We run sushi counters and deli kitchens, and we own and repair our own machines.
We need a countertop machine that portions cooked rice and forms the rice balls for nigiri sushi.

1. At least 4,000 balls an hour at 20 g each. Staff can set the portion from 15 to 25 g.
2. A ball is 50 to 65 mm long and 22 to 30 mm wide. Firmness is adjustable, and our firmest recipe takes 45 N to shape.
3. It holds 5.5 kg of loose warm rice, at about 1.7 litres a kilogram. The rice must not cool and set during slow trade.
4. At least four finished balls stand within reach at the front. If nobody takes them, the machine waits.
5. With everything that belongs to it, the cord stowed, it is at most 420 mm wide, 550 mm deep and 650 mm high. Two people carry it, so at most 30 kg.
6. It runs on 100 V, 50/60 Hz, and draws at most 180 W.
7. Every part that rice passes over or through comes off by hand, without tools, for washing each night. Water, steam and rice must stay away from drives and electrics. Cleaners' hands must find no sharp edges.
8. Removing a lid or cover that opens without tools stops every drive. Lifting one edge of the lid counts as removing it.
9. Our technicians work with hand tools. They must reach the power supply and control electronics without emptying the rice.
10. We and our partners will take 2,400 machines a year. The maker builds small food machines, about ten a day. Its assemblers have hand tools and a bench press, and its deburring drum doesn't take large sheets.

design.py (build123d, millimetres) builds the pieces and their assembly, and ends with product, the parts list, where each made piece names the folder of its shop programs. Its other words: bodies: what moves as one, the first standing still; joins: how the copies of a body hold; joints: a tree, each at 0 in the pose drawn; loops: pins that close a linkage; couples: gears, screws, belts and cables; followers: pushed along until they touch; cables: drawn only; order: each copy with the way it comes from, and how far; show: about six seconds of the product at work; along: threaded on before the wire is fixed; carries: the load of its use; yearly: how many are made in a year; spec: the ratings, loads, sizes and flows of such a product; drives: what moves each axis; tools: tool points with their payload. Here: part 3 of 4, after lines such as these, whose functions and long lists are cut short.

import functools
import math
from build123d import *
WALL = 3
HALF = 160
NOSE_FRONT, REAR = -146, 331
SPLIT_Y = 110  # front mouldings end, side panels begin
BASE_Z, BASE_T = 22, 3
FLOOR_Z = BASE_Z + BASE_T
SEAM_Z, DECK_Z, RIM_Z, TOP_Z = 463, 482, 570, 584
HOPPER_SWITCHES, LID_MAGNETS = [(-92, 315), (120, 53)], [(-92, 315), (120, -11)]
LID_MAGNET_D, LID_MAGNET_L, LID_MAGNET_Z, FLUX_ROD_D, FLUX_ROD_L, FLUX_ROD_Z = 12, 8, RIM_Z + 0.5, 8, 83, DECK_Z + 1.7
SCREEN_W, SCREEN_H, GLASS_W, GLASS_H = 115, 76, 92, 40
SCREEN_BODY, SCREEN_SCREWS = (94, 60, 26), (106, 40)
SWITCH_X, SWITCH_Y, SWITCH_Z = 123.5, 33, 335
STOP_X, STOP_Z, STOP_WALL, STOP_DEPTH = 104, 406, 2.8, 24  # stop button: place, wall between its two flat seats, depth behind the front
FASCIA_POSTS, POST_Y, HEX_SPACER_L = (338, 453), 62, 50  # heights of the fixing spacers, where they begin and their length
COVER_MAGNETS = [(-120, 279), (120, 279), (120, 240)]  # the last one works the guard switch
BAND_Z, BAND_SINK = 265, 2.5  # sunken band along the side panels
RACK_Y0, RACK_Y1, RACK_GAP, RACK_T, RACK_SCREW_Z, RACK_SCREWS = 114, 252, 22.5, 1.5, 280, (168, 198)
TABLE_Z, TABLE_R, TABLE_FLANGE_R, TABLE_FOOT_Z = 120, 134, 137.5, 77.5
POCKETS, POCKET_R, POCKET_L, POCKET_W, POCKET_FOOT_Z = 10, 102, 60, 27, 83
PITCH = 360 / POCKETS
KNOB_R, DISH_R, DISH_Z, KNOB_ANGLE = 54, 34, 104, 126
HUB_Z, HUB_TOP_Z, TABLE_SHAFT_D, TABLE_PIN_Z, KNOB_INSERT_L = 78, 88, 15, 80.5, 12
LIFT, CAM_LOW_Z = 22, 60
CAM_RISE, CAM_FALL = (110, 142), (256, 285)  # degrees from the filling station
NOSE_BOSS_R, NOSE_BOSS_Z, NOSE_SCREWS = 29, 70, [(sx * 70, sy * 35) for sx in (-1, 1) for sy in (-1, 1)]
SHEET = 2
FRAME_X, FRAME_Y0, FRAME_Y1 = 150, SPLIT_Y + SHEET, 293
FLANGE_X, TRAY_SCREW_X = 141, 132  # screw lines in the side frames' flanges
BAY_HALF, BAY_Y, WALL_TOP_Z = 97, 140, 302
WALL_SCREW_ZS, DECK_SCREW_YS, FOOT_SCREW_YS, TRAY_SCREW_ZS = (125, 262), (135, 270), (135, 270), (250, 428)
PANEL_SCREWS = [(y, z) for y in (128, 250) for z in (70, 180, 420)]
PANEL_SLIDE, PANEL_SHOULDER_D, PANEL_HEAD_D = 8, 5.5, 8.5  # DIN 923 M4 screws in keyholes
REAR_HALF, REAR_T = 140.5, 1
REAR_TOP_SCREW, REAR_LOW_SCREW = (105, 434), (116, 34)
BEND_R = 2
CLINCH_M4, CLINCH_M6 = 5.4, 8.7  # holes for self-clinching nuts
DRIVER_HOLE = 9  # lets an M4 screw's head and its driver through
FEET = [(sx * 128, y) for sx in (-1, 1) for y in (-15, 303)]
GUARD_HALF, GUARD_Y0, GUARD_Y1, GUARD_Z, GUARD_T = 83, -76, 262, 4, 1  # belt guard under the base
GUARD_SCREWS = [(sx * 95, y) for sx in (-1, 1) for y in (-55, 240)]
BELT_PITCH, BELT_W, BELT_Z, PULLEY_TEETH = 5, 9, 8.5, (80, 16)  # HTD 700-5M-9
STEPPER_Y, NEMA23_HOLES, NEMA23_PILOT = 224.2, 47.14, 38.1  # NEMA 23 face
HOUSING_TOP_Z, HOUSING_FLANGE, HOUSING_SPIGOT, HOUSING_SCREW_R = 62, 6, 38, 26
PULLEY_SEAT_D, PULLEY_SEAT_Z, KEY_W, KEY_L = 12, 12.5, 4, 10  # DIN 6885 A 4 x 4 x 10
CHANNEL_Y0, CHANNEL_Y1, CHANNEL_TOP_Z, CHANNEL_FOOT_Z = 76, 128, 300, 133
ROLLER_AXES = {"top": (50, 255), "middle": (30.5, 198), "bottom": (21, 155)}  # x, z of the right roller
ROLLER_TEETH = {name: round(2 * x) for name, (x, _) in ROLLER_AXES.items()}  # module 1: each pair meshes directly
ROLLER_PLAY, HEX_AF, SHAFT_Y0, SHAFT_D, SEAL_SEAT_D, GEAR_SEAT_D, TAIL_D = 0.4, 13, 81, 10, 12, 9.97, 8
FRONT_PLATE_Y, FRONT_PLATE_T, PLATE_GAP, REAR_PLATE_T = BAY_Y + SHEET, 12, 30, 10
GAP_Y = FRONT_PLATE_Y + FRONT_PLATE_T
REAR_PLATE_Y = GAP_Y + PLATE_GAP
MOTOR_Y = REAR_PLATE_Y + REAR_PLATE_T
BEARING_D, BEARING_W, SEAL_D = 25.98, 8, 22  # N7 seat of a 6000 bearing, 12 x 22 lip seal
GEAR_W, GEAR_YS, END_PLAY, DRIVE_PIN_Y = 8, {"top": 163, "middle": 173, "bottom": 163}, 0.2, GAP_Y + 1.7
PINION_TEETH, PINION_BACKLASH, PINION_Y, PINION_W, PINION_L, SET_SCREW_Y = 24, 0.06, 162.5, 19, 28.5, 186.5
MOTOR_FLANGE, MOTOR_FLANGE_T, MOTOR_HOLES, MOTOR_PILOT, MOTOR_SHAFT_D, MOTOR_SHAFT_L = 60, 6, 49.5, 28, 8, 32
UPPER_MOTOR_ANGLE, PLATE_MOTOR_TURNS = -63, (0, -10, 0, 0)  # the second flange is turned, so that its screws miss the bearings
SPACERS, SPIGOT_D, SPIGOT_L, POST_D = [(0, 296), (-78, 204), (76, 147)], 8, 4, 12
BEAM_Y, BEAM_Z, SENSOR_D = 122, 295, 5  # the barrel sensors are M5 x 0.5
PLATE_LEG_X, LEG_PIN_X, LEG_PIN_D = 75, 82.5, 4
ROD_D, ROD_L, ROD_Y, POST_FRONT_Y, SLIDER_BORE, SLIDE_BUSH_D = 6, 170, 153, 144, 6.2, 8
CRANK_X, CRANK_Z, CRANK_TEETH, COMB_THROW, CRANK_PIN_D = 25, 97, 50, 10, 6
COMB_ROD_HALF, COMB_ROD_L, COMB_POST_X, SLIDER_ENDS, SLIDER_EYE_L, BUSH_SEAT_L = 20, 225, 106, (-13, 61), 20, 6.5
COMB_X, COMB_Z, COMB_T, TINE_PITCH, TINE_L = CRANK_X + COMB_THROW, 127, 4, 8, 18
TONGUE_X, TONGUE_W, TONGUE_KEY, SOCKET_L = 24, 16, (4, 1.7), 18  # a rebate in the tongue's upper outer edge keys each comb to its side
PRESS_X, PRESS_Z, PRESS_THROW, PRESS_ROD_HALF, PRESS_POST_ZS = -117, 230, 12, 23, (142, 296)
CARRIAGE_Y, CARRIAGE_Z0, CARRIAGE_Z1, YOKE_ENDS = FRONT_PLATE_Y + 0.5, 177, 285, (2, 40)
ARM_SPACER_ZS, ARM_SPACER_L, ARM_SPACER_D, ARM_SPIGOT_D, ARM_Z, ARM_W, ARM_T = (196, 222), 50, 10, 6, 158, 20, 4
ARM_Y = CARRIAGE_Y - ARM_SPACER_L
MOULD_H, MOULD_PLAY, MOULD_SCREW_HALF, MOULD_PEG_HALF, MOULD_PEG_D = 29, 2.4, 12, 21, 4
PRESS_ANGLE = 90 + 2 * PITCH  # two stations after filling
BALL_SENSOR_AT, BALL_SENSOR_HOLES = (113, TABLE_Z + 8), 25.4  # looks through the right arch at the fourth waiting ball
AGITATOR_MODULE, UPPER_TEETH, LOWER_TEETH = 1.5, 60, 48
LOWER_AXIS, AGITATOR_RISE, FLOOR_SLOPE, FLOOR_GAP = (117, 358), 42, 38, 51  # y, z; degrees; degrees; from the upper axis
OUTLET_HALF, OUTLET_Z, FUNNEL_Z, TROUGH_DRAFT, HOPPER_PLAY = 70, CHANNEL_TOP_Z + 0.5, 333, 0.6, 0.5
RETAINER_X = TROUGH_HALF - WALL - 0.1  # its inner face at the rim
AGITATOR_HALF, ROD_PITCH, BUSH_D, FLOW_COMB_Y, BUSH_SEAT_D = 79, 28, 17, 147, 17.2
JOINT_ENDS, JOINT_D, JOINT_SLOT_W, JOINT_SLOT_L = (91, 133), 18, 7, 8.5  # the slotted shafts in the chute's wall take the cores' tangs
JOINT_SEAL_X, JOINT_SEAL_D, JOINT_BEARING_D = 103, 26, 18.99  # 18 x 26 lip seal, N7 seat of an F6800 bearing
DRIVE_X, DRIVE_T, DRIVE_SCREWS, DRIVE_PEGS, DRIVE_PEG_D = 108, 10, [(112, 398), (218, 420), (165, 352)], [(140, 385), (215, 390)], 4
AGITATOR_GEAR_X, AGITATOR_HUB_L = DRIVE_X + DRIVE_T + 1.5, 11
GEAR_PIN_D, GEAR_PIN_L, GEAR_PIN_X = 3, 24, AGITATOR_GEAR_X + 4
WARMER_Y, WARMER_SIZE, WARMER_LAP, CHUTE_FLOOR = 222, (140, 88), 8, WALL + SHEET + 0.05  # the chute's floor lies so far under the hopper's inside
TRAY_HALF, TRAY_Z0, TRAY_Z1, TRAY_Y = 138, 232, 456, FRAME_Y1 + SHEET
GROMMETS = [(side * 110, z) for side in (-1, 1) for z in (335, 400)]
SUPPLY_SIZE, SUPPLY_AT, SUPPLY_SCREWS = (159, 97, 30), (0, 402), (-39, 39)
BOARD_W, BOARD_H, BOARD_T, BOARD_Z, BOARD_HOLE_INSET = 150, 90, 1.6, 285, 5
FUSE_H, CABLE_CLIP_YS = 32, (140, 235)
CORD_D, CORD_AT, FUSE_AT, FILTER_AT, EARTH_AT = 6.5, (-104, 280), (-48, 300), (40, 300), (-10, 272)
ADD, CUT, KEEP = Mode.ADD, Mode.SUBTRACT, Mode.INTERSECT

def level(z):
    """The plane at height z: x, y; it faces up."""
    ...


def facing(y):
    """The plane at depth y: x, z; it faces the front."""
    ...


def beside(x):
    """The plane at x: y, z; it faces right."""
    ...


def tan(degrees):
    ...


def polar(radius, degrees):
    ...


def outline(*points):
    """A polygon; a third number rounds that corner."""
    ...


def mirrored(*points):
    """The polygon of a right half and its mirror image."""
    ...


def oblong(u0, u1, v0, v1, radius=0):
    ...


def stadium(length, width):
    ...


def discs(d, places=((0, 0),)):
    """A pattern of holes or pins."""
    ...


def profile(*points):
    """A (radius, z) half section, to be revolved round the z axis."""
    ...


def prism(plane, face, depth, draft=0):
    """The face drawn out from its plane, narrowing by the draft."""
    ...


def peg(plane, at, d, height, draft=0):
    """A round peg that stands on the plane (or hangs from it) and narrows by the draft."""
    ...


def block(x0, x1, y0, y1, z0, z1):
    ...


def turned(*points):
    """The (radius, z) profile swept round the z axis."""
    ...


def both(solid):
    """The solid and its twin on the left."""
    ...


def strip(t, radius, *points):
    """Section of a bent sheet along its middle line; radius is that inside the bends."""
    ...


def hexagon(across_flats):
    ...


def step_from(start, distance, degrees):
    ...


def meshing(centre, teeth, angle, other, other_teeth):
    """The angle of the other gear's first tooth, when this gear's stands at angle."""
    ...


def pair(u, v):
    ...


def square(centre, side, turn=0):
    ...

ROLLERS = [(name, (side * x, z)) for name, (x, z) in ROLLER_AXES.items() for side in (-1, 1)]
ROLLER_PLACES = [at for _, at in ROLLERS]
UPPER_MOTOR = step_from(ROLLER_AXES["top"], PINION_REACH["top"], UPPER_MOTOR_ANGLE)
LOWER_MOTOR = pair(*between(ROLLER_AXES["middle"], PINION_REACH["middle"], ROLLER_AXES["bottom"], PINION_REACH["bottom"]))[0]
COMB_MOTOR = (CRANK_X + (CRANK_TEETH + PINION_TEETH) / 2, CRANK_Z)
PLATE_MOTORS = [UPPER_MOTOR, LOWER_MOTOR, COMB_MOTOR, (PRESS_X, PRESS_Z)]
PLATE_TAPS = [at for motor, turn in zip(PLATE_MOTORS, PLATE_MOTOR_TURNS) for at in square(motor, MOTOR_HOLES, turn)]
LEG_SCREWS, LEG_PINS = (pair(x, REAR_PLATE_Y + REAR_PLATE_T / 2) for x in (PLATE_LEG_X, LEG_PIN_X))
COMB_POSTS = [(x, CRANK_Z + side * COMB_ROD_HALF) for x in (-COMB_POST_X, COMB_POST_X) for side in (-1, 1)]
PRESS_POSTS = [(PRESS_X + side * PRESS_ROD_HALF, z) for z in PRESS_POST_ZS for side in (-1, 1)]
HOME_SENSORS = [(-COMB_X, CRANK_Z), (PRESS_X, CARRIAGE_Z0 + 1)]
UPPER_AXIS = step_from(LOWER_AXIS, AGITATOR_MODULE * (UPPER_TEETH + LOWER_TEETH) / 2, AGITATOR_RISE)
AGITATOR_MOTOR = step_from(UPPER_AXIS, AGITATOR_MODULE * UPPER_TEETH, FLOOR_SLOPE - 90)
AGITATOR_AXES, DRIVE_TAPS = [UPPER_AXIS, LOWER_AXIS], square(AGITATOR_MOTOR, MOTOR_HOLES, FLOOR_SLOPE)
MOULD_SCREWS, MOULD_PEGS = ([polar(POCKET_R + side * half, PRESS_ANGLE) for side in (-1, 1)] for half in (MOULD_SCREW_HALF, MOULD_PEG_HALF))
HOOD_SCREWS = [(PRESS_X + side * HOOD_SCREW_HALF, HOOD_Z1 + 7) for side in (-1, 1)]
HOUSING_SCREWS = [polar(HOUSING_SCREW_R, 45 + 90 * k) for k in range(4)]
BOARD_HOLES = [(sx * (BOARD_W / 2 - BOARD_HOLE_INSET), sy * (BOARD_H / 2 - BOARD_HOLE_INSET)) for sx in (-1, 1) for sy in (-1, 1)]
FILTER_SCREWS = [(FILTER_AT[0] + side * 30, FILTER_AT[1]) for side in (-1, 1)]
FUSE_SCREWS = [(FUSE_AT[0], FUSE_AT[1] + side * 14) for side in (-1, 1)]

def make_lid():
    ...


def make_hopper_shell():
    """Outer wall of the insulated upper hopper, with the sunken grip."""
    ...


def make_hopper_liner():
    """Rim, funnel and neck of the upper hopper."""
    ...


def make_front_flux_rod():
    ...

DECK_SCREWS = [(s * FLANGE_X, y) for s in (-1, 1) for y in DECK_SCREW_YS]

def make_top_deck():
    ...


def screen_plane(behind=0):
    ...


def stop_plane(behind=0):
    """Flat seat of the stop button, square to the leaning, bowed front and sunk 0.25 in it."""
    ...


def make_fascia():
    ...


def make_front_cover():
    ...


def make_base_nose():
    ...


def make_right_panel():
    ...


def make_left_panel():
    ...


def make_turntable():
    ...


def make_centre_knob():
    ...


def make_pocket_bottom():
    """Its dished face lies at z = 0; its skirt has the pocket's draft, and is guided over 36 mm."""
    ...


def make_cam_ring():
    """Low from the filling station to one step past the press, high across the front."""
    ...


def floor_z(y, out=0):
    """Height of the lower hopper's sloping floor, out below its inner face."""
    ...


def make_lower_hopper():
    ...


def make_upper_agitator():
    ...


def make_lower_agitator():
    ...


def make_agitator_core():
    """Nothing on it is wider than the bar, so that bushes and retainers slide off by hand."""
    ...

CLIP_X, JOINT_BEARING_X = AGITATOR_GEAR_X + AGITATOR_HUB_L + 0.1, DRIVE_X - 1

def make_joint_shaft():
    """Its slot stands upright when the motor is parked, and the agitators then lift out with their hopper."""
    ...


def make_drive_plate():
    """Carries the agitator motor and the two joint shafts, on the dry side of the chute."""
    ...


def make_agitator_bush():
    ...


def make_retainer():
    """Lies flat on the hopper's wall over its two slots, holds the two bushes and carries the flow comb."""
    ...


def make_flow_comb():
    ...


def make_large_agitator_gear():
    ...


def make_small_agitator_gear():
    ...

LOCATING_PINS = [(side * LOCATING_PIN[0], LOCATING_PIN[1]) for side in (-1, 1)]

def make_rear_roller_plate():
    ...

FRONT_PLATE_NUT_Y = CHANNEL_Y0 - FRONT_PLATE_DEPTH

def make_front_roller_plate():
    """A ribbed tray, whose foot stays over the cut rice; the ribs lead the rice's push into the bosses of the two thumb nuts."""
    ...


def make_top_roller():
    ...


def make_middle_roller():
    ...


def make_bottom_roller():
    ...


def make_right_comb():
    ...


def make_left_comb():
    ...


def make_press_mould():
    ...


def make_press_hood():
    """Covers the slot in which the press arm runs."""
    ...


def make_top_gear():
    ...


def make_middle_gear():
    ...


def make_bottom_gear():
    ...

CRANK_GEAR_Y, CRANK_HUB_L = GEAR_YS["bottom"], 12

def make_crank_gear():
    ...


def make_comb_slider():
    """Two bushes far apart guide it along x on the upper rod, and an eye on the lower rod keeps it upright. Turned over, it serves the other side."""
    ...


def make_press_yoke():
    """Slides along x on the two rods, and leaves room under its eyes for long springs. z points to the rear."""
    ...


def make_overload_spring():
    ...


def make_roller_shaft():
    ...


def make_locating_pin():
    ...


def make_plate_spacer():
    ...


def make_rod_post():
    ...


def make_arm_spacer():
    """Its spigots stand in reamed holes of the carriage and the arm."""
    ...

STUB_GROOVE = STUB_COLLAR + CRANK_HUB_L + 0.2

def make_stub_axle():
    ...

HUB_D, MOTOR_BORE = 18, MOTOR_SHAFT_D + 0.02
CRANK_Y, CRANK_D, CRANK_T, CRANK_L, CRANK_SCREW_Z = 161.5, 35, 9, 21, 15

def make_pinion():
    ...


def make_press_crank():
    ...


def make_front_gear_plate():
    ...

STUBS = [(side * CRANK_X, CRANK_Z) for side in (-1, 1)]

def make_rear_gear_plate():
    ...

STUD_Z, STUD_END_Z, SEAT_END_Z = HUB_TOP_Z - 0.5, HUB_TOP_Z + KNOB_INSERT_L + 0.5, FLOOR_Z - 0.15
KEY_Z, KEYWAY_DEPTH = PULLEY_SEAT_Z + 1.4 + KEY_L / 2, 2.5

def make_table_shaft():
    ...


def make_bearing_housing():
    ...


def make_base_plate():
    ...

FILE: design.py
def make_belt_guard():
    t, low = GUARD_T, GUARD_Z + GUARD_T / 2
    with BuildPart() as guard:
        extrude(facing(GUARD_Y1) * strip(t, t, (-GUARD_HALF - 20, BASE_Z - t / 2), (-GUARD_HALF, BASE_Z - t / 2), (-GUARD_HALF, low), (GUARD_HALF, low), (GUARD_HALF, BASE_Z - t / 2), (GUARD_HALF + 20, BASE_Z - t / 2)), GUARD_Y1 - GUARD_Y0)
        extrude(beside(3 - GUARD_HALF) * strip(t, t, (GUARD_Y0 - 1.5 * t, BASE_Z - 2), (GUARD_Y0 - 1.5 * t, low), (GUARD_Y1 + 1.5 * t, low), (GUARD_Y1 + 1.5 * t, BASE_Z - 2)), 2 * GUARD_HALF - 6)
        extrude(level(BASE_Z) * discs(5, GUARD_SCREWS), -t, mode=CUT)
    return guard.part


def make_food_wall():
    """Two pillars and the roller bay between them."""
    half, pillar, bay = SHEET / 2, facing(SPLIT_Y), facing(BAY_Y)
    line = [(FRAME_X, SPLIT_Y + half), (BAY_HALF + half, SPLIT_Y + half), (BAY_HALF + half, BAY_Y + half)]
    sensor_x, sensor_z = BALL_SENSOR_AT
    with BuildPart() as wall:
        extrude(level(FLOOR_Z) * strip(SHEET, BEND_R, *line, *[(-x, y) for x, y in line[::-1]]), WALL_TOP_Z - FLOOR_Z)
        for places, d in ((ROLLER_PLACES, 16.5), (SPACERS, 4.5), (LOCATING_PINS, 6.6)):
            extrude(bay * discs(d, places), -SHEET, mode=CUT)
        add(both(prism(bay, oblong(COMB_X + TONGUE_X - 2 * COMB_THROW - TONGUE_W / 2 - 2, COMB_X + TONGUE_X + TONGUE_W / 2 + 2, COMB_Z - 1, COMB_Z + COMB_T + 1, 1), -SHEET)), mode=CUT)
        for places, d in (([at for z in WALL_SCREW_ZS for at in pair(FLANGE_X, z)], 4.8), (HOOD_SCREWS, CLINCH_M4), (COVER_MAGNETS[2:], SENSOR_D), ([(sensor_x, sensor_z + side * BALL_SENSOR_HOLES / 2) for side in (-1, 1)], 3.4)):
            extrude(pillar * discs(d, places), -SHEET, mode=CUT)
        extrude(pillar * oblong(PRESS_X - ARM_SPACER_D / 2 - 1, PRESS_X + ARM_SPACER_D / 2 + 1, ARM_SPACER_ZS[0] - 2 * PRESS_THROW - 6, ARM_SPACER_ZS[1] + 11, 5), -SHEET, mode=CUT)
        extrude(pillar * oblong(sensor_x - 3.6, sensor_x + 3.6, sensor_z - 8, sensor_z + 8, 1), -SHEET, mode=CUT)
        add(both(peg(beside(BAY_HALF), (BEAM_Y, BEAM_Z), SENSOR_D, SHEET)), mode=CUT)
    return wall.part


def keyhole():
    """A side panel's screw head goes through at the rear, and its shoulder slides forward."""
    with BuildSketch() as hole:
        add(stadium(PANEL_SLIDE + PANEL_SHOULDER_D + 2, PANEL_SHOULDER_D + 0.2).translate((PANEL_SLIDE / 2 - 1, 0)))
        add(discs(PANEL_HEAD_D + 1, [(PANEL_SLIDE, 0)]))
    return hole.face()


def side_frame(rack):
    """A pan with flanges toward the inside."""
    half, knee, lip = SHEET / 2, SHEET + BEND_R, FLANGE_X - 7
    web = FRAME_X - half
    with BuildPart() as frame:
        extrude(beside(FRAME_X) * oblong(FRAME_Y0 + knee, FRAME_Y1 - knee, FLOOR_Z + knee, SEAM_Z - knee), -SHEET)
        for z0, z1 in ((FLOOR_Z + 20, 360), (435, SEAM_Z - knee)):  # in front; the cables pass between the two
            extrude(level(z0) * strip(SHEET, BEND_R, (lip, FRAME_Y0 + half), (web, FRAME_Y0 + half), (web, FRAME_Y0 + 10)), z1 - z0)
        extrude(level(TRAY_Z0) * strip(SHEET, BEND_R, (TRAY_SCREW_X - 7, FRAME_Y1 - half), (web, FRAME_Y1 - half), (web, FRAME_Y1 - 10)), TRAY_SCREW_ZS[1] + 12 - TRAY_Z0)
        for z, way in ((FLOOR_Z + half, 1), (SEAM_Z - half, -1)):
            extrude(facing(FRAME_Y1 - 8) * strip(SHEET, BEND_R, (lip, z), (web, z), (web, z + 10 * way)), FRAME_Y1 - FRAME_Y0 - 16)
        for z0, z1 in ((88, 162), (198, 266), (305, 380)):  # service windows
            extrude(beside(FRAME_X) * oblong(136, 268, z0, z1, 12), -SHEET, mode=CUT)
        for at in PANEL_SCREWS:
            extrude(beside(FRAME_X) * keyhole().translate(at), -SHEET, mode=CUT)
        for heights, d in ((WALL_SCREW_ZS, CLINCH_M4), (FASCIA_POSTS, 5)):
            extrude(facing(FRAME_Y0) * discs(d, [(FLANGE_X, z) for z in heights]), -SHEET, mode=CUT)
        extrude(facing(FRAME_Y1) * discs(CLINCH_M4, [(TRAY_SCREW_X, z) for z in TRAY_SCREW_ZS]), SHEET, mode=CUT)
        extrude(facing(FRAME_Y1) * discs(DRIVER_HOLE, [(FLANGE_X, FASCIA_POSTS[0])]), SHEET, mode=CUT)  # for a fascia screw and its driver
        extrude(level(FLOOR_Z) * discs(CLINCH_M4, [(FLANGE_X, y) for y in FOOT_SCREW_YS]), SHEET, mode=CUT)
        extrude(level(SEAM_Z) * discs(CLINCH_M4, [(FLANGE_X, y) for y in DECK_SCREW_YS]), -SHEET, mode=CUT)
        if rack:
            extrude(beside(FRAME_X) * discs(CLINCH_M4, [(y, RACK_SCREW_Z) for y in RACK_SCREWS]), -SHEET, mode=CUT)
            mirror(about=Plane.YZ, mode=Mode.REPLACE)
    return frame.part


def make_right_frame():
    return side_frame(rack=False)


def make_left_frame():
    return side_frame(rack=True)


def make_rear_panel():
    rear = facing(REAR)
    with BuildPart() as panel:
        extrude(rear * oblong(-REAR_HALF, REAR_HALF, BASE_Z - 2, SEAM_Z - 0.5, 1.5), REAR_T)
        extrude(rear * discs(5, pair(*REAR_TOP_SCREW) + pair(*REAR_LOW_SCREW)), REAR_T, mode=CUT)
    return panel.part


RACK_X = BAND_SINK - HALF


def make_lid_rack():
    inner, outer, low = RACK_X - RACK_T / 2, RACK_X - RACK_GAP - 1.5 * RACK_T, BAND_Z + 3
    screws = [(y, RACK_SCREW_Z) for y in RACK_SCREWS]
    with BuildPart() as rack:
        extrude(facing(RACK_Y1) * strip(RACK_T, RACK_T, (inner, RACK_SCREW_Z + 6), (inner, low), (outer, low), (outer, 313), step_from((outer, 313), 7, 122)), RACK_Y1 - RACK_Y0)
        extrude(beside(RACK_X) * discs(4.5, screws), -RACK_T, mode=CUT)
        extrude(beside(outer + RACK_T) * discs(DRIVER_HOLE, screws), -2 * RACK_T, mode=CUT)  # for the driver
    return rack.part


def make_electrical_tray():
    rear = facing(TRAY_Y)
    with BuildPart() as tray:
        extrude(rear * oblong(-TRAY_HALF, TRAY_HALF, TRAY_Z0, TRAY_Z1, 4), SHEET)
        for places, d in (([at for z in TRAY_SCREW_ZS for at in pair(TRAY_SCREW_X, z)], 5), (pair(*REAR_TOP_SCREW), CLINCH_M4), (GROMMETS, 20),
                          ([(SUPPLY_AT[0] + x, SUPPLY_AT[1]) for x in SUPPLY_SCREWS], 3.4), ([(x, BOARD_Z + z) for x, z in BOARD_HOLES], 4.2)):
            extrude(rear * discs(d, places), SHEET, mode=CUT)
    return tray.part


def make_warmer_plate():
    """Lies between the chute's floor and the lower hopper's."""
    wide, long = WARMER_SIZE
    with BuildPart() as plate:
        extrude(oblong(-wide / 2, wide / 2, -long / 2, long / 2, 6), SHEET)
    return plate.part


def make_press_carriage():
    web, low, high = CARRIAGE_Y + SHEET / 2, CARRIAGE_Z0 + SHEET / 2, CARRIAGE_Z1 - SHEET / 2
    with BuildPart() as carriage:
        extrude(beside(PRESS_X - PRESS_ROD_HALF - 6.5) * strip(SHEET, BEND_R, (ROD_Y + 7.5, low), (web, low), (web, high), (ROD_Y + 7.5, high)), 2 * PRESS_ROD_HALF + 13)
        extrude(level(CARRIAGE_Z0) * discs(SLIDE_BUSH_D, [(PRESS_X + side * PRESS_ROD_HALF, ROD_Y) for side in (-1, 1)]), CARRIAGE_Z1 - CARRIAGE_Z0, mode=CUT)
        extrude(facing(CARRIAGE_Y) * discs(ARM_SPIGOT_D, [(PRESS_X, z) for z in ARM_SPACER_ZS]), -SHEET, mode=CUT)
    return carriage.part


def make_press_arm():
    half, leg = ARM_W / 2, ARM_Y - ARM_T / 2
    (x0, y0), (_, y1) = MOULD_PEGS
    with BuildPart() as arm:
        extrude(beside(PRESS_X - half) * strip(ARM_T, ARM_T, (leg, ARM_SPACER_ZS[1] + 9), (leg, ARM_Z + ARM_T / 2), (leg - 12, ARM_Z + ARM_T / 2)), ARM_W)
        extrude(level(ARM_Z) * outline((PRESS_X - half, leg - 10), (PRESS_X - half, y1 - 5, 7), (x0 + 2, y0 - 9, 6), (x0 + 7.5, y0 + 6, 6), (PRESS_X + half, y1 + 12, 10), (PRESS_X + half, leg - 10)), ARM_T)
        for places, d in ((MOULD_SCREWS, 4.5), (MOULD_PEGS, MOULD_PEG_D)):
            extrude(level(ARM_Z) * discs(d, places), ARM_T, mode=CUT)
        extrude(facing(ARM_Y) * discs(ARM_SPIGOT_D, [(PRESS_X, z) for z in ARM_SPACER_ZS]), ARM_T, mode=CUT)
    return arm.part


def make_controller_board():
    with BuildPart() as board:
        extrude(oblong(-BOARD_W / 2, BOARD_W / 2, -BOARD_H / 2, BOARD_H / 2), BOARD_T)
        extrude(discs(3.2, BOARD_HOLES), BOARD_T, mode=CUT)
    return board.part


# ================================================================ bought parts
def holes(plane, places, d, depth):
    return [peg(plane, at, d, depth) for at in places]


def lathed(*points):
    with BuildPart() as part:
        revolve(profile(*points))
    return part.part


def tube(bore, outside, z0, z1):
    return lathed((bore / 2, z0), (outside / 2, z0), (outside / 2, z1), (bore / 2, z1))


def shank(d, length):
    return (0, -length), (0.39 * d, -length), (d / 2, 0.12 * d - length), (d / 2, 0)


@functools.cache
def pan_screw(d, length, truss=False):
    r, high = (4.7, 2.5) if truss else {3: (2.8, 2.4), 4: (4, 3.1)}[d]
    with BuildPart() as screw:
        revolve(profile(*shank(d, length), (r, 0), (r, 0.45 * high), (0.6 * r, high), (0, high)))
        add([block(-u * d, u * d, -v * d, v * d, 0.45 * high, high) for u, v in ((0.45, 0.1), (0.1, 0.45))], mode=CUT)
    return screw.part


@functools.cache
def cap_screw(length):
    with BuildPart() as screw:
        revolve(profile(*shank(4, length), (3.5, 0), (3.5, 3.6), (3.15, 4), (0, 4)))
        extrude(level(4) * hexagon(3), -2.2, mode=CUT)
    return screw.part


def button_screw(length):
    with BuildPart() as screw:
        revolve(profile(*shank(4, length), (3.8, 0), (3.8, 0.33), (3.45, 0.88), (1.55, 2.2), (0, 2.2)))
        extrude(level(2.2) * hexagon(2.5), -1.3, mode=CUT)
    return screw.part


def shoulder_screw():
    """Its shoulder stands on z = 0."""
    neck = SHEET + 0.1
    with BuildPart() as screw:
        revolve(profile(*shank(4, 6), (PANEL_SHOULDER_D / 2, 0), (PANEL_SHOULDER_D / 2, neck), (PANEL_HEAD_D / 2, neck), (PANEL_HEAD_D / 2, neck + 2.4), (0, neck + 2.4)))
        add(block(-5, 5, -0.6, 0.6, neck + 1.2, neck + 2.4), mode=CUT)
    return screw.part


def grub_screw(length):
    with BuildPart() as screw:
        revolve(profile(*shank(4, length), (0, 0)))
        extrude(hexagon(2), -1.95, mode=CUT)
    return screw.part


def dowel(d, length):
    return lathed((0, 0), (d / 2 - 0.3, 0), (d / 2, 0.3), (d / 2, length - 0.3), (d / 2 - 0.3, length), (0, length))


def e_clip(groove, outside, t):
    with BuildPart() as clip:
        add(tube(groove, outside, 0, t))
        extrude(mirrored((0.42 * groove, 0), (0.44 * groove, 0.6 * outside)), t, mode=CUT)
    return clip.part


def hex_nut(d, across_flats, high):
    with BuildPart() as nut:
        extrude(hexagon(across_flats), high)
        extrude(discs(d), high, mode=CUT)
    return nut.part


def clinch_nut(d, hole, outside, high):
    """Its body stands on the sheet at z = 0."""
    return lathed((d / 2, -0.9), (hole / 2, -0.9), (hole / 2, 0), (outside / 2, 0), (outside / 2, high), (d / 2, high))

def hex_spacer(length):
    """Male M4 x 6 below z = 0, female M4 at the top."""
    with BuildPart() as spacer:
        add([prism(level(0), hexagon(7), length), peg(level(0), (0, 0), 4, -6)])
        extrude(level(length) * discs(4), -10, mode=CUT)
    return spacer.part


def gearmotor_case(length):
    """Square flange at z = 0, gearhead, motor, encoder and driver cap, and a socket on the cap."""
    with BuildPart() as case:
        extrude(oblong(-MOTOR_FLANGE / 2, MOTOR_FLANGE / 2, -MOTOR_FLANGE / 2, MOTOR_FLANGE / 2, 5), -MOTOR_FLANGE_T)
        revolve(profile((0, 2), (MOTOR_PILOT / 2 - 0.4, 2), (MOTOR_PILOT / 2 - 0.02, 1.6), (MOTOR_PILOT / 2 - 0.02, -1), (28, -1), (28, -38), (27, -38), (27, 12 - length), (24, 12 - length), (23, -length), (0, -length)))
        add(block(10, 18, -7, 7, -length - 6, -length))
        add(holes(level(0), square((0, 0), MOTOR_HOLES), 4.5, -MOTOR_FLANGE_T) + [peg(level(2), (0, 0), SHAFT_D + 0.1, -17)], mode=CUT)
    return case.part


def motor_shaft(d, length, *cuts):
    with BuildPart() as shaft:
        add([peg(level(1), (0, 0), SHAFT_D, -15.9), turned((0, 0), (d / 2, 0), (d / 2, length - 0.4), (d / 2 - 0.4, length), (0, length))])
        add(list(cuts), mode=CUT)
    return shaft.part


def flatted_shaft(length, flat_from):
    d = MOTOR_SHAFT_D
    return motor_shaft(d, length, block(d / 2 - 0.5, d, -d, d, flat_from, length))


def pinned_shaft():
    """The agitator motor's, with a cross hole and a groove for the clip."""
    groove = CLIP_X - DRIVE_X
    return motor_shaft(SHAFT_D, JOINT_ENDS[1] - DRIVE_X, tube(8, 12, groove, groove + 1.1), peg(beside(-6), (0, GEAR_PIN_X - DRIVE_X), GEAR_PIN_D, 12))


STEPPER_L = 80


def stepper_case():
    """Face at z = 0; encoder, driver and socket at the far end."""
    with BuildPart() as case:
        extrude(oblong(-28.2, 28.2, -28.2, 28.2, 4), -STEPPER_L)
        add([peg(level(0), (0, 0), NEMA23_PILOT, 1.6), block(-7, 7, -18, -10, -STEPPER_L - 6, -STEPPER_L)])
        add(holes(level(0), square((0, 0), NEMA23_HOLES), 4, -8) + [peg(level(2), (0, 0), SHAFT_D + 0.1, -17)], mode=CUT)
    return case.part


PULLEY_RS = [teeth * BELT_PITCH / (2 * math.pi) - 0.57 for teeth in PULLEY_TEETH]


def pulley_teeth(index):
    r, teeth = PULLEY_RS[index], PULLEY_TEETH[index]
    face = outline(*[polar(r - deep, 360 * (k + part) / teeth) for k in range(teeth) for deep, part in ((0, 0), (0, 0.36), (2.1, 0.5), (2.1, 0.86))])
    return prism(level(BELT_Z - 1), face, BELT_W + 2)


def table_pulley():
    with BuildPart() as pulley:
        add(pulley_teeth(0))
        add(peg(level(PULLEY_SEAT_Z + 4), (0, 0), 2 * PULLEY_RS[0] - 14, 8), mode=CUT)
        revolve(profile((6, PULLEY_SEAT_Z), (10, PULLEY_SEAT_Z), (10, SEAT_END_Z), (6, SEAT_END_Z)))
        add([peg(level(PULLEY_SEAT_Z), (0, 0), 2 * PULLEY_RS[0] - 14, -8), peg(level(0), (0, 0), PULLEY_SEAT_D, 30), block(0, 7.8, -KEY_W / 2, KEY_W / 2, 0, 30)], mode=CUT)
    return pulley.part


def stepper_pulley():
    with BuildPart() as pulley:
        add([pulley_teeth(1), peg(level(BELT_Z - 1), (0, 0), 28, -1), peg(level(BELT_Z + BELT_W + 1), (0, 0), 28, 1)])
        add([peg(level(0), (0, 0), MOTOR_BORE, 30), peg(beside(0), (0, BELT_Z + BELT_W / 2), 4, 15)], mode=CUT)
    return pulley.part


def belt():
    def loop(out):
        big, small = (r + out for r in PULLEY_RS)
        lean = math.degrees(math.asin((big - small) / STEPPER_Y))
        a, b = polar(big, lean), step_from((0, STEPPER_Y), small, lean)
        with BuildSketch() as sketch:
            with BuildLine():
                ThreePointArc((-a[0], a[1]), (0, -big), a)
                Line(a, b)
                ThreePointArc(b, (0, STEPPER_Y + small), (-b[0], b[1]))
                Line((-b[0], b[1]), (-a[0], a[1]))
            make_face()
        return prism(level(BELT_Z), sketch.face(), BELT_W)

    with BuildPart() as band:
        add(loop(1.7))
        add(loop(0), mode=CUT)
    return band.part


def boxes(*solids, less=()):
    with BuildPart() as part:
        add(list(solids))
        if less:
            add(list(less), mode=CUT)
    return part.part


SCREEN_HOLES = [(sx * SCREEN_SCREWS[0] / 2, sy * SCREEN_SCREWS[1] / 2) for sx in (-1, 1) for sy in (-1, 1)]


def touch_screen():
    width, height, depth = SCREEN_BODY
    return boxes(prism(level(0), oblong(-SCREEN_W / 2, SCREEN_W / 2, -SCREEN_H / 2, SCREEN_H / 2, 2), 5), block(-width / 2, width / 2, -height / 2, height / 2, -depth, 0),
                 less=[block(-GLASS_W / 2, GLASS_W / 2, -GLASS_H / 2, GLASS_H / 2, 3.5, 5)] + holes(level(0), SCREEN_HOLES, 3, 4))


def rocker_switch():
    return boxes(block(-10.5, 10.5, -7.5, 7.5, 0, 2), block(-9.5, 9.5, -6.35, 6.35, -11, 0), prism(facing(5), outline((-8.3, 2), (8.3, 2), (8.3, 5.1), (0, 3.4), (-8.3, 3.1)), 10),
                 *[block(x - 0.4, x + 0.4, -2.4, 2.4, -17.1, -11) for x in (-3.5, 3.5)])


def switch_boot():
    """Covers the live tabs; it is 6% smaller than the switch's body, and grips it."""
    return boxes(block(-10.5, 10.5, -7.35, 7.35, -19.5, -7.5), less=[block(-8.95, 8.95, -5.95, 5.95, -18.5, -7.5)] + holes(level(-19.5), pair(3.5, 0), 3.2, 1))


def stop_button():
    """Its collar stands on z = 0, and its body goes through the front."""
    return lathed((0, -STOP_DEPTH), (7.9, -STOP_DEPTH), (7.9, -12), (8, -12), (8, 0), (12, 0), (12, 2), (9, 2), (9, 8), (15, 10), (15, 17), (13, 20), (0, 20))


def cable_clip():
    """Its foot lies at z = 0, and the wires run along x."""
    return boxes(block(-5, 5, -9, 9, 0, 14), less=[block(-5, 5, -6, 6, 7.5, 12.5), block(-5, 5, -0.8, 0.8, 12, 14)])


def barrel(length):
    """A threaded sensor, with its face at z = 0."""
    return lathed((0, 0), (SENSOR_D / 2, 0), (SENSOR_D / 2, length), (0, length))


def thread(d, start, end, male=False, pitch=None):
    return {"male": male, "d": d, "pitch": pitch or {3: 0.5, 4: 0.7, 5: 0.8, 6: 1, 8: 1.25}[d], "from": list(start), "to": list(end)}


def sockets(d, places, z0, z1):
    return [thread(d, (*at, z0), (*at, z1)) for at in places]


# ================================================================ where things stand
X, Y, Z, LEFT, FRONT, BELOW = (1, 0, 0), (0, 1, 0), (0, 0, 1), (-1, 0, 0), (0, -1, 0), (0, 0, -1)


def stand(origin, z_dir, x_dir=None):
    return Plane(origin=origin, x_dir=x_dir, z_dir=z_dir).location


def across(angle):
    """A direction in the front view."""
    x, z = polar(1, angle)
    return x, 0, z


def on_y(at, y, way=Y, angle=0):
    """An axis from front to rear through (x, z), turned by the angle seen from the front."""
    return stand((at[0], y, at[1]), way, across(angle))


def on_x(at, x, way=X, angle=0):
    return stand((x, *at), way, (0, *polar(1, angle)))


def on_z(at, z, way=Z):
    return stand((*at, z), way, X)


def gear_angles():
    """First teeth of the roller train, from the two pinions outward."""
    angles = {}
    for name, motor, side in (("top", UPPER_MOTOR, 1), ("middle", LOWER_MOTOR, -1), ("bottom", LOWER_MOTOR, -1)):
        (x, z), teeth = ROLLER_AXES[name], ROLLER_TEETH[name]
        first = meshing(motor, PINION_TEETH, 90, (side * x, z), teeth)
        second = meshing((side * x, z), teeth, first, (-side * x, z), teeth)
        angles.update({(side * x, z): first % (360 / teeth), (-side * x, z): second % (360 / teeth)})
    return angles


ROLLER_ANGLES = gear_angles()
CRANK_ANGLES = (180 - 90 / CRANK_TEETH, -90 / CRANK_TEETH)  # combs open
SLIDER_X = CRANK_X + polar(COMB_THROW, CRANK_ANGLES[1])[0]
CRANK_PINS = [step_from(at, COMB_THROW, angle) for at, angle in zip(STUBS, CRANK_ANGLES)]
SHAFT_ANGLES = [90, 90, meshing(STUBS[1], CRANK_TEETH, CRANK_ANGLES[1], COMB_MOTOR, PINION_TEETH), 90]
AGITATORS = [(UPPER_AXIS, 90), (LOWER_AXIS, 90 + meshing(UPPER_AXIS, UPPER_TEETH, 90, LOWER_AXIS, LOWER_TEETH) % (360 / LOWER_TEETH))]  # parked
AGITATOR_WHEELS = AGITATORS + [(AGITATOR_MOTOR, meshing(UPPER_AXIS, UPPER_TEETH, 90, AGITATOR_MOTOR, UPPER_TEETH) % (360 / UPPER_TEETH))]
POCKET_ANGLES = [90 + PITCH * k for k in range(POCKETS)]


def lifted(angle):
    return CAM_RISE[1] < angle - 90 < CAM_FALL[0]


YOKE_Z = PRESS_Z + PRESS_THROW
PRESS_RODS = [(PRESS_X + side * PRESS_ROD_HALF, ROD_Y) for side in (-1, 1)]
MOTOR_L, AGITATOR_MOTOR_L = 84, 96
MAT_PLANE = Plane((0, WARMER_Y, floor_z(WARMER_Y, CHUTE_FLOOR)), X, (0, *polar(1, FLOOR_SLOPE - 90)))
MAT_TERMINAL = (50, -22)
HOME_SENSOR_L, SENSOR_L = 40, 18
SENSOR_YS = (CRANK_GEAR_Y + CRANK_HUB_L - 0.3, ROD_Y + 8)  # 0.7 from the left crank pin, 0.5 from the carriage
PLUG_AT = (RACK_X - RACK_T - RACK_GAP / 2, 228, BAND_Z + 3 + RACK_T / 2)
SWITCH_PLACE = on_y((SWITCH_X, SWITCH_Z), SWITCH_Y, FRONT, 90)
MAINS_SCREWS = [(at, high) for places, high in ((FILTER_SCREWS, 1), (FUSE_SCREWS, 2), ([EARTH_AT], 1.5)) for at in places]


def retainer_place(side):
    """Flat on the lower hopper's drafted wall."""
    lean = side * tan(TROUGH_DRAFT)
    return stand((side * (RETAINER_X + WALL / 2) - WALL / 2 - lean * DECK_Z, 0, 0), (1, 0, -lean), Y)


def frame_nuts(side):
    """Places of a side frame's nuts: for the food wall, the base, the deck and the tray."""
    x = side * FLANGE_X
    return ([on_y((x, z), FRAME_Y0 + SHEET) for z in WALL_SCREW_ZS] + [on_z((x, y), FLOOR_Z + SHEET) for y in FOOT_SCREW_YS]
            + [on_z((x, y), SEAM_Z - SHEET, BELOW) for y in DECK_SCREW_YS] + [on_y((side * TRAY_SCREW_X, z), FRAME_Y1 - SHEET, FRONT) for z in TRAY_SCREW_ZS])


if __name__ == "__main__":
    pan8, pan10, pan_m3, cap14 = pan_screw(4, 8), pan_screw(4, 10), pan_screw(3, 6), cap_screw(14)
    insert, magnet, grub, spacer50 = tube(4, 5, -6, 0), lathed((0, 0), (5, 0), (5, 3), (0, 3)), grub_screw(5), hex_spacer(HEX_SPACER_L)
    outer_6000, inner_6000, outer_6002, inner_6002 = tube(15.2, 26, 0, 8), tube(10, 15.1, 0, 8), tube(20.5, 32, 0, 9), tube(15, 20.4, 0, 9)
    outer_608, inner_608, outer_6800, inner_6800 = tube(12.6, 22, 0, 7), tube(8, 12.5, 0, 7), lathed((6.5, -1), (10.5, -1), (10.5, 0), (9.5, 0), (9.5, 4), (6.5, 4)), tube(10, 12.9, -1, 4)
    lip_seal, joint_seal = (lathed((r, 0), (outer, 0), (outer, 4), (outer - 2, 4), (outer - 2, 2.5), (r, 2.5)) for r, outer in ((SEAL_SEAT_D / 2, SEAL_D / 2), (JOINT_D / 2, JOINT_SEAL_D / 2)))
    joint_shaft, arm_spacer, panel_screw, lid_magnet, comb_rod, leg_pin = make_joint_shaft(), make_arm_spacer(), shoulder_screw(), dowel(LID_MAGNET_D, LID_MAGNET_L), dowel(ROD_D, COMB_ROD_L), dowel(LEG_PIN_D, 12)
    hopper_switch, rack_screw = lathed((0, 0), (4, 0), (4, -WALL), (5.5, -WALL), (5.5, -WALL - 1.5), (4, -WALL - 1.5), (4, -22), (0, -22)), button_screw(16)
    gearmotor, gearmotor_shaft = gearmotor_case(MOTOR_L), flatted_shaft(MOTOR_SHAFT_L, 3)
    nut4, nut6, gear_pin, wire_clip = clinch_nut(4, CLINCH_M4, 7.9, 2), clinch_nut(6, CLINCH_M6, 11, 4), dowel(GEAR_PIN_D, GEAR_PIN_L), cable_clip()
    bottom, retainer, bush, core, large_gear = make_pocket_bottom(), make_retainer(), make_agitator_bush(), make_agitator_core(), make_large_agitator_gear()
    shaft, pinion, plate_spacer, post, stub, pin, crank_gear, slider = make_roller_shaft(), make_pinion(), make_plate_spacer(), make_rod_post(), make_stub_axle(), make_locating_pin(), make_crank_gear(), make_comb_slider()
    rollers = {"top": make_top_roller(), "middle": make_middle_roller(), "bottom": make_bottom_roller()}
    gears = {"top": make_top_gear(), "middle": make_middle_gear(), "bottom": make_bottom_gear()}
    spring, rod, crank_pin, drive_pin, rod_screw = make_overload_spring(), dowel(ROD_D, ROD_L), dowel(CRANK_PIN_D, 24), dowel(3, 16), grub_screw(6)
    slide_bush = lathed((3.03, -6), (4.02, -6), (4.02, 0), (6, 0), (6, 1), (3.03, 1))  # sold oversize, to press into an 8 H7 seat
    foot = lathed((0, -BASE_Z), (13, -BASE_Z), (15, 0), (3, 0), (3, 7), (0, 7))
    grommet = lathed((7.5, -2), (12.5, -2), (12.5, 0), (10, 0), (10, SHEET), (12.5, SHEET), (12.5, SHEET + 2), (7.5, SHEET + 2))
    thumb_nut, thumb_screw = lathed((2.5, 0), (5, 0), (5, 6.5), (10, 6.5), (10, 11.5), (2.5, 11.5)), lathed(*shank(4, 10), (8, 0), (8, 3.5), (0, 3.5))
    home_sensor, short_sensor, sensor_nut = barrel(HOME_SENSOR_L), barrel(SENSOR_L), hex_nut(SENSOR_D, 8, 2.7)
    clip5, clip8, standoff, spacer35, cap16 = e_clip(5, 11, 0.7), e_clip(8, 16, 1), tube(3, 4.2, 0, 8), hex_spacer(35), cap_screw(16)
    joint_seats = [on_x(at, x, way) for x, way in ((DRIVE_X, X), (DRIVE_X + DRIVE_T, LEFT)) for at in AGITATOR_AXES]
    slider_places = [on_y((-SLIDER_X, CRANK_Z), ROD_Y, Y, 180), on_y((SLIDER_X, CRANK_Z), ROD_Y, FRONT)]
    motor_places = [on_y(at, MOTOR_Y, FRONT, turn - 90) for at, turn in zip(PLATE_MOTORS, PLATE_MOTOR_TURNS)]
    shaft_places = [on_y(at, MOTOR_Y, FRONT, angle) for at, angle in zip(PLATE_MOTORS, SHAFT_ANGLES)]
    agitator_places = [Pos(0, *at) * Rot(angle - 90, 0, 0) for at, angle in AGITATORS]
    roller_place = lambda at, y: on_y(at, y, Y, ROLLER_ANGLES[at])
    mould_place = Rot(0, 0, PRESS_ANGLE) * Pos(POCKET_R, 0, ARM_Z)
    fascia_posts = [at for z in FASCIA_POSTS for at in pair(FLANGE_X, z)]
    panel_screws = [(side, at) for side in (1, -1) for at in PANEL_SCREWS]

    assembly = Compound(children=[
        # housings
        make_lid(),  # Lid-1
        *[on_z(at, LID_MAGNET_Z) * lid_magnet for at in LID_MAGNETS],  # Lid magnet
        make_hopper_shell(),  # Hopper shell-1
        make_hopper_liner(),  # Hopper liner-1
        on_z(HOPPER_SWITCHES[0], FLUX_ROD_Z) * dowel(FLUX_ROD_D, FLUX_ROD_L),  # Flux rod-1
        on_z(HOPPER_SWITCHES[1], FLUX_ROD_Z) * make_front_flux_rod(),  # Front flux rod-1
        make_top_deck(),  # Top deck-1
        *[on_z(at, SEAM_Z + WALL) * pan8 for at in DECK_SCREWS],  # Deck screw
        make_fascia(),  # Fascia-1
        *[on_y(at, POST_Y) * insert for at in fascia_posts],  # Fascia insert
        *[on_y(at, POST_Y) * spacer50 for at in fascia_posts],  # Fascia spacer
        *[on_y(at, FRAME_Y0 + SHEET) * pan8 for at in fascia_posts],  # Fascia screw
        screen_plane().location * touch_screen(),  # Touch screen-1
        screen_plane().location * boxes(block(-GLASS_W / 2, GLASS_W / 2, -GLASS_H / 2, GLASS_H / 2, 3.5, 4.5)),  # Screen glass-1
        *[screen_plane(WALL).location * on_z(at, 0, BELOW) * pan_m3 for at in SCREEN_HOLES],  # Screen screw
        SWITCH_PLACE * rocker_switch(),  # Mains switch-1
        SWITCH_PLACE * switch_boot(),  # Switch boot-1
        stop_plane().location * stop_button(),  # Stop button-1
        stop_plane(STOP_WALL).location * tube(16, 21, -3, 0),  # Stop nut-1
        make_front_cover(),  # Front cover-1
        *[on_y(at, SPLIT_Y, FRONT) * magnet for at in COVER_MAGNETS],  # Cover magnet
        make_base_nose(),  # Base nose-1
        *[on_z(at, FLOOR_Z, BELOW) * insert for at in NOSE_SCREWS],  # Nose insert
        *[on_z(at, BASE_Z, BELOW) * pan8 for at in NOSE_SCREWS],  # Nose screw
        make_right_panel(),  # Right panel-1
        make_left_panel(),  # Left panel-1
        *[on_x(at, side * FRAME_X, (-side, 0, 0)) * insert for side, at in panel_screws],  # Panel insert
        *[on_x(at, side * FRAME_X, (-side, 0, 0)) * panel_screw for side, at in panel_screws],  # Panel screw
        make_rear_panel(),  # Rear panel-1
        *[on_y(at, REAR) * pan_screw(4, 8, truss=True) for at in pair(*REAR_TOP_SCREW) + pair(*REAR_LOW_SCREW)],  # Rear screw
        make_lid_rack(),  # Lid rack-1
        *[on_x((y, RACK_SCREW_Z), RACK_X - RACK_T, LEFT) * rack_screw for y in RACK_SCREWS],  # Rack screw
        # frame
        make_base_plate(),  # Base plate-1
        *[on_z(at, FLOOR_Z) * nut4 for at in GUARD_SCREWS],  # Base nut
        *[on_z(at, BASE_Z, BELOW) * nut4 for at in HOUSING_SCREWS + [at for at, _ in MAINS_SCREWS]],  # Base nut
        *[on_y(at, REAR - REAR_T - BASE_T, FRONT) * nut4 for at in pair(*REAR_LOW_SCREW)],  # Base nut
        *[on_z(at, FLOOR_Z) * nut6 for at in FEET],  # Foot nut
        *[on_z(at, BASE_Z) * foot for at in FEET],  # Rubber foot
        make_belt_guard(),  # Belt guard-1
        *[on_z(at, BASE_Z - GUARD_T, BELOW) * pan8 for at in GUARD_SCREWS],  # Guard screw
        make_right_frame(),  # Right frame-1
        make_left_frame(),  # Left frame-1
        *[place * nut4 for place in frame_nuts(1) + frame_nuts(-1)],  # Frame nut
        *[on_x((y, RACK_SCREW_Z), SHEET - FRAME_X) * nut4 for y in RACK_SCREWS],  # Frame nut
        *[on_x((y, GROMMETS[3][1]), FRAME_X - SHEET, LEFT) * wire_clip for y in CABLE_CLIP_YS],  # Cable clip
        *[on_z(at, BASE_Z, BELOW) * pan8 for y in FOOT_SCREW_YS for at in pair(FLANGE_X, y)],  # Frame screw
        make_food_wall(),  # Food wall-1
        *[on_y(at, SPLIT_Y + SHEET) * nut4 for at in HOOD_SCREWS],  # Wall nut
        *[on_y(at, SPLIT_Y, FRONT) * pan8 for z in WALL_SCREW_ZS for at in pair(FLANGE_X, z)],  # Wall screw
        # turntable and its drive
        make_turntable(),  # Turntable-1
        Rot(0, 0, KNOB_ANGLE) * make_centre_knob(),  # Centre knob-1
        on_z((0, 0), HUB_TOP_Z, BELOW) * tube(8, 9, -KNOB_INSERT_L, 0),  # Knob insert-1
        *[Rot(0, 0, angle) * Pos(POCKET_R, 0, TABLE_Z - LIFT * (not lifted(angle))) * bottom for angle in POCKET_ANGLES],  # Pocket bottom
        make_cam_ring(),  # Cam ring-1
        make_table_shaft(),  # Table shaft-1
        stand((-12, 0, TABLE_PIN_Z), X) * dowel(4, 24),  # Table pin-1
        Pos(0, 0, NOSE_BOSS_Z) * lathed((9.7, 2), (12.5, 2), (14, 0), (14.6, 0), (13.5, 3), (13.5, 6), (9.7, 6)),  # V ring-1
        make_bearing_housing(),  # Bearing housing-1
        *[on_z(at, FLOOR_Z + HOUSING_FLANGE) * cap_screw(12) for at in HOUSING_SCREWS],  # Housing screw
        *[Pos(0, 0, z) * outer_6002 for z in (FLOOR_Z, HOUSING_TOP_Z - 9)],  # Table bearing outer ring
        *[Pos(0, 0, z) * inner_6002 for z in (FLOOR_Z, HOUSING_TOP_Z - 9)],  # Table bearing inner ring
        stand((PULLEY_SEAT_D / 2 - KEYWAY_DEPTH, 0, KEY_Z), X, Z) * boxes(prism(level(0), stadium(KEY_L, KEY_W), KEY_W)),  # Pulley key-1
        table_pulley(),  # Table pulley-1
        Pos(0, 0, PULLEY_SEAT_Z - 1.5) * tube(4.3, 16, 0, 1.5),  # Pulley washer-1
        on_z((0, 0), PULLEY_SEAT_Z - 1.5, BELOW) * pan10,  # Pulley screw with thread lock-1
        belt(),  # Table belt-1
        on_z((0, STEPPER_Y), FLOOR_Z, BELOW) * stepper_case(),  # Table motor-1
        on_z((0, STEPPER_Y), FLOOR_Z, BELOW) * flatted_shaft(19, 4),  # Table motor shaft-1
        *[on_z(at, BASE_Z, BELOW) * pan8 for at in square((0, STEPPER_Y), NEMA23_HOLES)],  # Table motor screw with thread lock
        Pos(0, STEPPER_Y) * stepper_pulley(),  # Motor pulley-1
        stand((8.5, STEPPER_Y, BELT_Z + BELT_W / 2), X) * grub,  # Pulley set screw-1
        # gear unit
        make_front_gear_plate(),  # Front gear plate-1
        make_rear_gear_plate(),  # Rear gear plate-1
        *[on_y(at, GAP_Y) * plate_spacer for at in SPACERS],  # Plate spacer
        *[on_y(at, BAY_Y, FRONT) * cap16 for at in SPACERS],  # Front spacer screw
        *[on_y(at, MOTOR_Y) * cap14 for at in SPACERS],  # Rear spacer screw
        *[on_z(at, BASE_Z, BELOW) * cap14 for at in LEG_SCREWS],  # Leg screw with thread lock
        *[on_z(at, BASE_Z) * leg_pin for at in LEG_PINS],  # Leg pin
        *[on_y(at, FRONT_PLATE_Y) * lip_seal for _, at in ROLLERS],  # Lip seal
        *[on_y(at, GAP_Y - BEARING_W) * outer_6000 for at in ROLLER_PLACES],  # Roller bearing outer ring
        *[on_y(at, GAP_Y - BEARING_W) * inner_6000 for at in ROLLER_PLACES],  # Roller bearing inner ring
        *[on_y(at, REAR_PLATE_Y) * outer_608 for at in ROLLER_PLACES],  # Tail bearing outer ring
        *[on_y(at, REAR_PLATE_Y) * inner_608 for at in ROLLER_PLACES],  # Tail bearing inner ring
        *[roller_place(at, SHAFT_Y0) * shaft for _, at in ROLLERS],  # Roller shaft
        *[roller_place(at, DRIVE_PIN_Y) * stand((-8, 0, 0), X) * drive_pin for _, at in ROLLERS],  # Drive pin
        *[roller_place(at, GAP_Y + END_PLAY) * gears[name] for name, at in ROLLERS[:2]],  # Top gear
        *[roller_place(at, GAP_Y + END_PLAY) * gears[name] for name, at in ROLLERS[2:4]],  # Middle gear
        *[roller_place(at, GAP_Y + END_PLAY) * gears[name] for name, at in ROLLERS[4:]],  # Bottom gear
        motor_places[0] * gearmotor,  # Upper roller motor-1
        motor_places[1] * gearmotor,  # Bottom roller motor-1
        motor_places[2] * gearmotor,  # Comb motor-1
        motor_places[3] * gearmotor,  # Press motor-1
        shaft_places[0] * gearmotor_shaft,  # Upper roller motor shaft-1
        shaft_places[1] * gearmotor_shaft,  # Bottom roller motor shaft-1
        shaft_places[2] * gearmotor_shaft,  # Comb motor shaft-1
        shaft_places[3] * gearmotor_shaft,  # Press motor shaft-1
        *[on_y(at, MOTOR_Y + MOTOR_FLANGE_T) * cap14 for at in PLATE_TAPS],  # Motor screw
        *[on_y(at, PINION_Y, Y, angle) * pinion for at, angle in zip(PLATE_MOTORS[:3], SHAFT_ANGLES)],  # Pinion
        *[on_y(at, y, Y, angle) * stand((8.5, 0, 0), X) * grub for at, angle, y in zip(PLATE_MOTORS, SHAFT_ANGLES, [SET_SCREW_Y] * 3 + [CRANK_Y + CRANK_SCREW_Z])],  # Hub set screw
        # roller bay
        *[on_y(at, BAY_Y, FRONT) * pin for at in LOCATING_PINS],  # Locating pin
        make_rear_roller_plate(),  # Rear roller plate-1
        *[roller_place(at, CHANNEL_Y0 + ROLLER_PLAY) * rollers[name] for name, at in ROLLERS[:2]],  # Top roller
        *[roller_place(at, CHANNEL_Y0 + ROLLER_PLAY) * rollers[name] for name, at in ROLLERS[2:4]],  # Middle roller
        *[roller_place(at, CHANNEL_Y0 + ROLLER_PLAY) * rollers[name] for name, at in ROLLERS[4:]],  # Bottom roller
        make_front_roller_plate(),  # Front roller plate-1
        *[on_y(at, FRONT_PLATE_NUT_Y, FRONT) * thumb_nut for at in LOCATING_PINS],  # Thumb nut
        # combs
        *[on_y(at, REAR_PLATE_Y, FRONT) * stub for at in STUBS],  # Stub axle
        *[on_y(at, CRANK_GEAR_Y, Y, angle) * crank_gear for at, angle in zip(STUBS, CRANK_ANGLES)],  # Crank gear
        *[on_y(at, REAR_PLATE_Y - STUB_GROOVE - 0.05, FRONT) * clip5 for at in STUBS],  # Axle clip
        *[on_y(at, CRANK_GEAR_Y + CRANK_HUB_L - 1, FRONT) * crank_pin for at in CRANK_PINS],  # Comb crank pin
        *[on_y(at, POST_FRONT_Y, Y, angle) * post for places, angle in ((COMB_POSTS, 0), (PRESS_POSTS, 90)) for at in places],  # Rod post
        *[on_y(at, MOTOR_Y) * cap14 for at in COMB_POSTS + PRESS_POSTS],  # Post screw
        *[on_y(at, POST_FRONT_Y, FRONT) * rod_screw for at in COMB_POSTS + PRESS_POSTS],  # Rod set screw
        *[stand((-COMB_ROD_L / 2, ROD_Y, z), X) * comb_rod for _, z in COMB_POSTS[:2]],  # Comb rod
        *[place * slider for place in slider_places],  # Comb slider
        *[place * on_x((COMB_ROD_HALF, 0), x, way) * slide_bush for place in slider_places for x, way in zip(SLIDER_ENDS, (LEFT, X))],  # Comb bush
        Pos(-SLIDER_X, 0, COMB_Z) * make_left_comb(),  # Left comb-1
        Pos(SLIDER_X, 0, COMB_Z) * make_right_comb(),  # Right comb-1
        # press
        on_y((PRESS_X, PRESS_Z), CRANK_Y, Y, 90) * make_press_crank(),  # Press crank-1
        on_y((PRESS_X, YOKE_Z), CRANK_Y + CRANK_T, FRONT) * dowel(CRANK_PIN_D, 20),  # Press crank pin-1
        *[on_z(at, sum(PRESS_POST_ZS) / 2 - ROD_L / 2) * rod for at in PRESS_RODS],  # Guide rod
        on_y((PRESS_X, YOKE_Z), ROD_Y, Y, 90) * make_press_yoke(),  # Press yoke-1
        make_press_carriage(),  # Press carriage-1
        *[on_y((PRESS_X, z), CARRIAGE_Y + SHEET) * pan10 for z in ARM_SPACER_ZS],  # Carriage screw with thread lock
        *[on_z(at, z, way) * slide_bush for z, way in ((CARRIAGE_Z0 + SHEET, Z), (CARRIAGE_Z1 - SHEET, BELOW)) for at in PRESS_RODS],  # Slide bush
        *[on_z(at, CARRIAGE_Z0 + SHEET + 1) * spring for at in PRESS_RODS],  # Overload spring
        *[on_y((PRESS_X, z), CARRIAGE_Y, FRONT) * arm_spacer for z in ARM_SPACER_ZS],  # Arm spacer
        make_press_arm(),  # Press arm-1
        *[on_y((PRESS_X, z), ARM_Y - ARM_T, FRONT) * pan10 for z in ARM_SPACER_ZS],  # Arm screw with thread lock
        mould_place * make_press_mould(),  # Press mould-1
        *[on_z(at, ARM_Z) * insert for at in MOULD_SCREWS],  # Mould insert
        *[on_z(at, ARM_Z + ARM_T) * thumb_screw for at in MOULD_SCREWS],  # Thumb screw
        make_press_hood(),  # Press hood-1
        *[on_y(at, SPLIT_Y - 2.5, FRONT) * pan8 for at in HOOD_SCREWS],  # Hood screw
        # lower hopper and agitators
        make_lower_hopper(),  # Lower hopper-1

        agitator_places[0] * make_upper_agitator(),  # Upper agitator-1
        agitator_places[1] * make_lower_agitator(),  # Lower agitator-1
        *[place * core for place in agitator_places],  # Agitator core
        *[on_x(at, side * (AGITATOR_HALF + 0.3), (side, 0, 0)) * bush for side in (-1, 1) for at in AGITATOR_AXES],  # Agitator bush
        *[retainer_place(side) * retainer for side in (-1, 1)],  # Retainer
        facing(FLOW_COMB_Y + SHEET / 2).location * make_flow_comb(),  # Flow comb-1
        # agitator drive and warmer
        make_drive_plate(),  # Drive plate-1
        *[on_x(at, DRIVE_X) * insert for at in DRIVE_SCREWS],  # Deck insert
        *[on_x(at, DRIVE_X + DRIVE_T) * pan_screw(4, 16) for at in DRIVE_SCREWS],  # Drive screw with thread lock
        *[on_x(at, JOINT_SEAL_X) * joint_seal for at in AGITATOR_AXES],  # Joint seal
        *[place * outer_6800 for place in joint_seats],  # Joint bearing outer ring
        *[place * inner_6800 for place in joint_seats],  # Joint bearing inner ring
        *[on_x(at, 0, X, angle) * joint_shaft for at, angle in AGITATORS],  # Joint shaft
        *[on_x(at, AGITATOR_GEAR_X, X, angle) * large_gear for at, angle in AGITATOR_WHEELS[::2]],  # Large agitator gear
        on_x(LOWER_AXIS, AGITATOR_GEAR_X, X, AGITATORS[1][1]) * make_small_agitator_gear(),  # Small agitator gear-1
        *[on_x(at, GEAR_PIN_X, X, angle) * stand((-GEAR_PIN_L / 2, 0, 0), X) * gear_pin for at, angle in AGITATOR_WHEELS],  # Gear pin
        *[on_x(at, CLIP_X + 0.05, X, angle - 90) * clip8 for at, angle in AGITATOR_WHEELS],  # Gear clip
        on_x(AGITATOR_MOTOR, DRIVE_X, X, FLOOR_SLOPE - 90) * gearmotor_case(AGITATOR_MOTOR_L),  # Agitator motor-1
        on_x(AGITATOR_MOTOR, DRIVE_X, X, AGITATOR_WHEELS[2][1]) * pinned_shaft(),  # Agitator motor shaft-1
        *[on_x(at, DRIVE_X - MOTOR_FLANGE_T, LEFT) * cap14 for at in DRIVE_TAPS],  # Agitator motor screw with thread lock
        MAT_PLANE.offset(-SHEET).location * make_warmer_plate(),  # Warmer plate-1
        MAT_PLANE.location * boxes(block(-58, 58, -32, 32, 0, 1.5), prism(level(1.5), oblong(-8, 8, -6, 6).translate(MAT_TERMINAL), 3)),  # Warmer mat-1
        # sensors
        *[on_y(at, y) * home_sensor for at, y in zip(HOME_SENSORS, SENSOR_YS)],  # Home sensor
        *[on_y(at, MOTOR_Y) * sensor_nut for at in HOME_SENSORS],  # Sensor nut
        on_x((BEAM_Y, BEAM_Z), -BAY_HALF, LEFT) * short_sensor,  # Rice sensor emitter-1
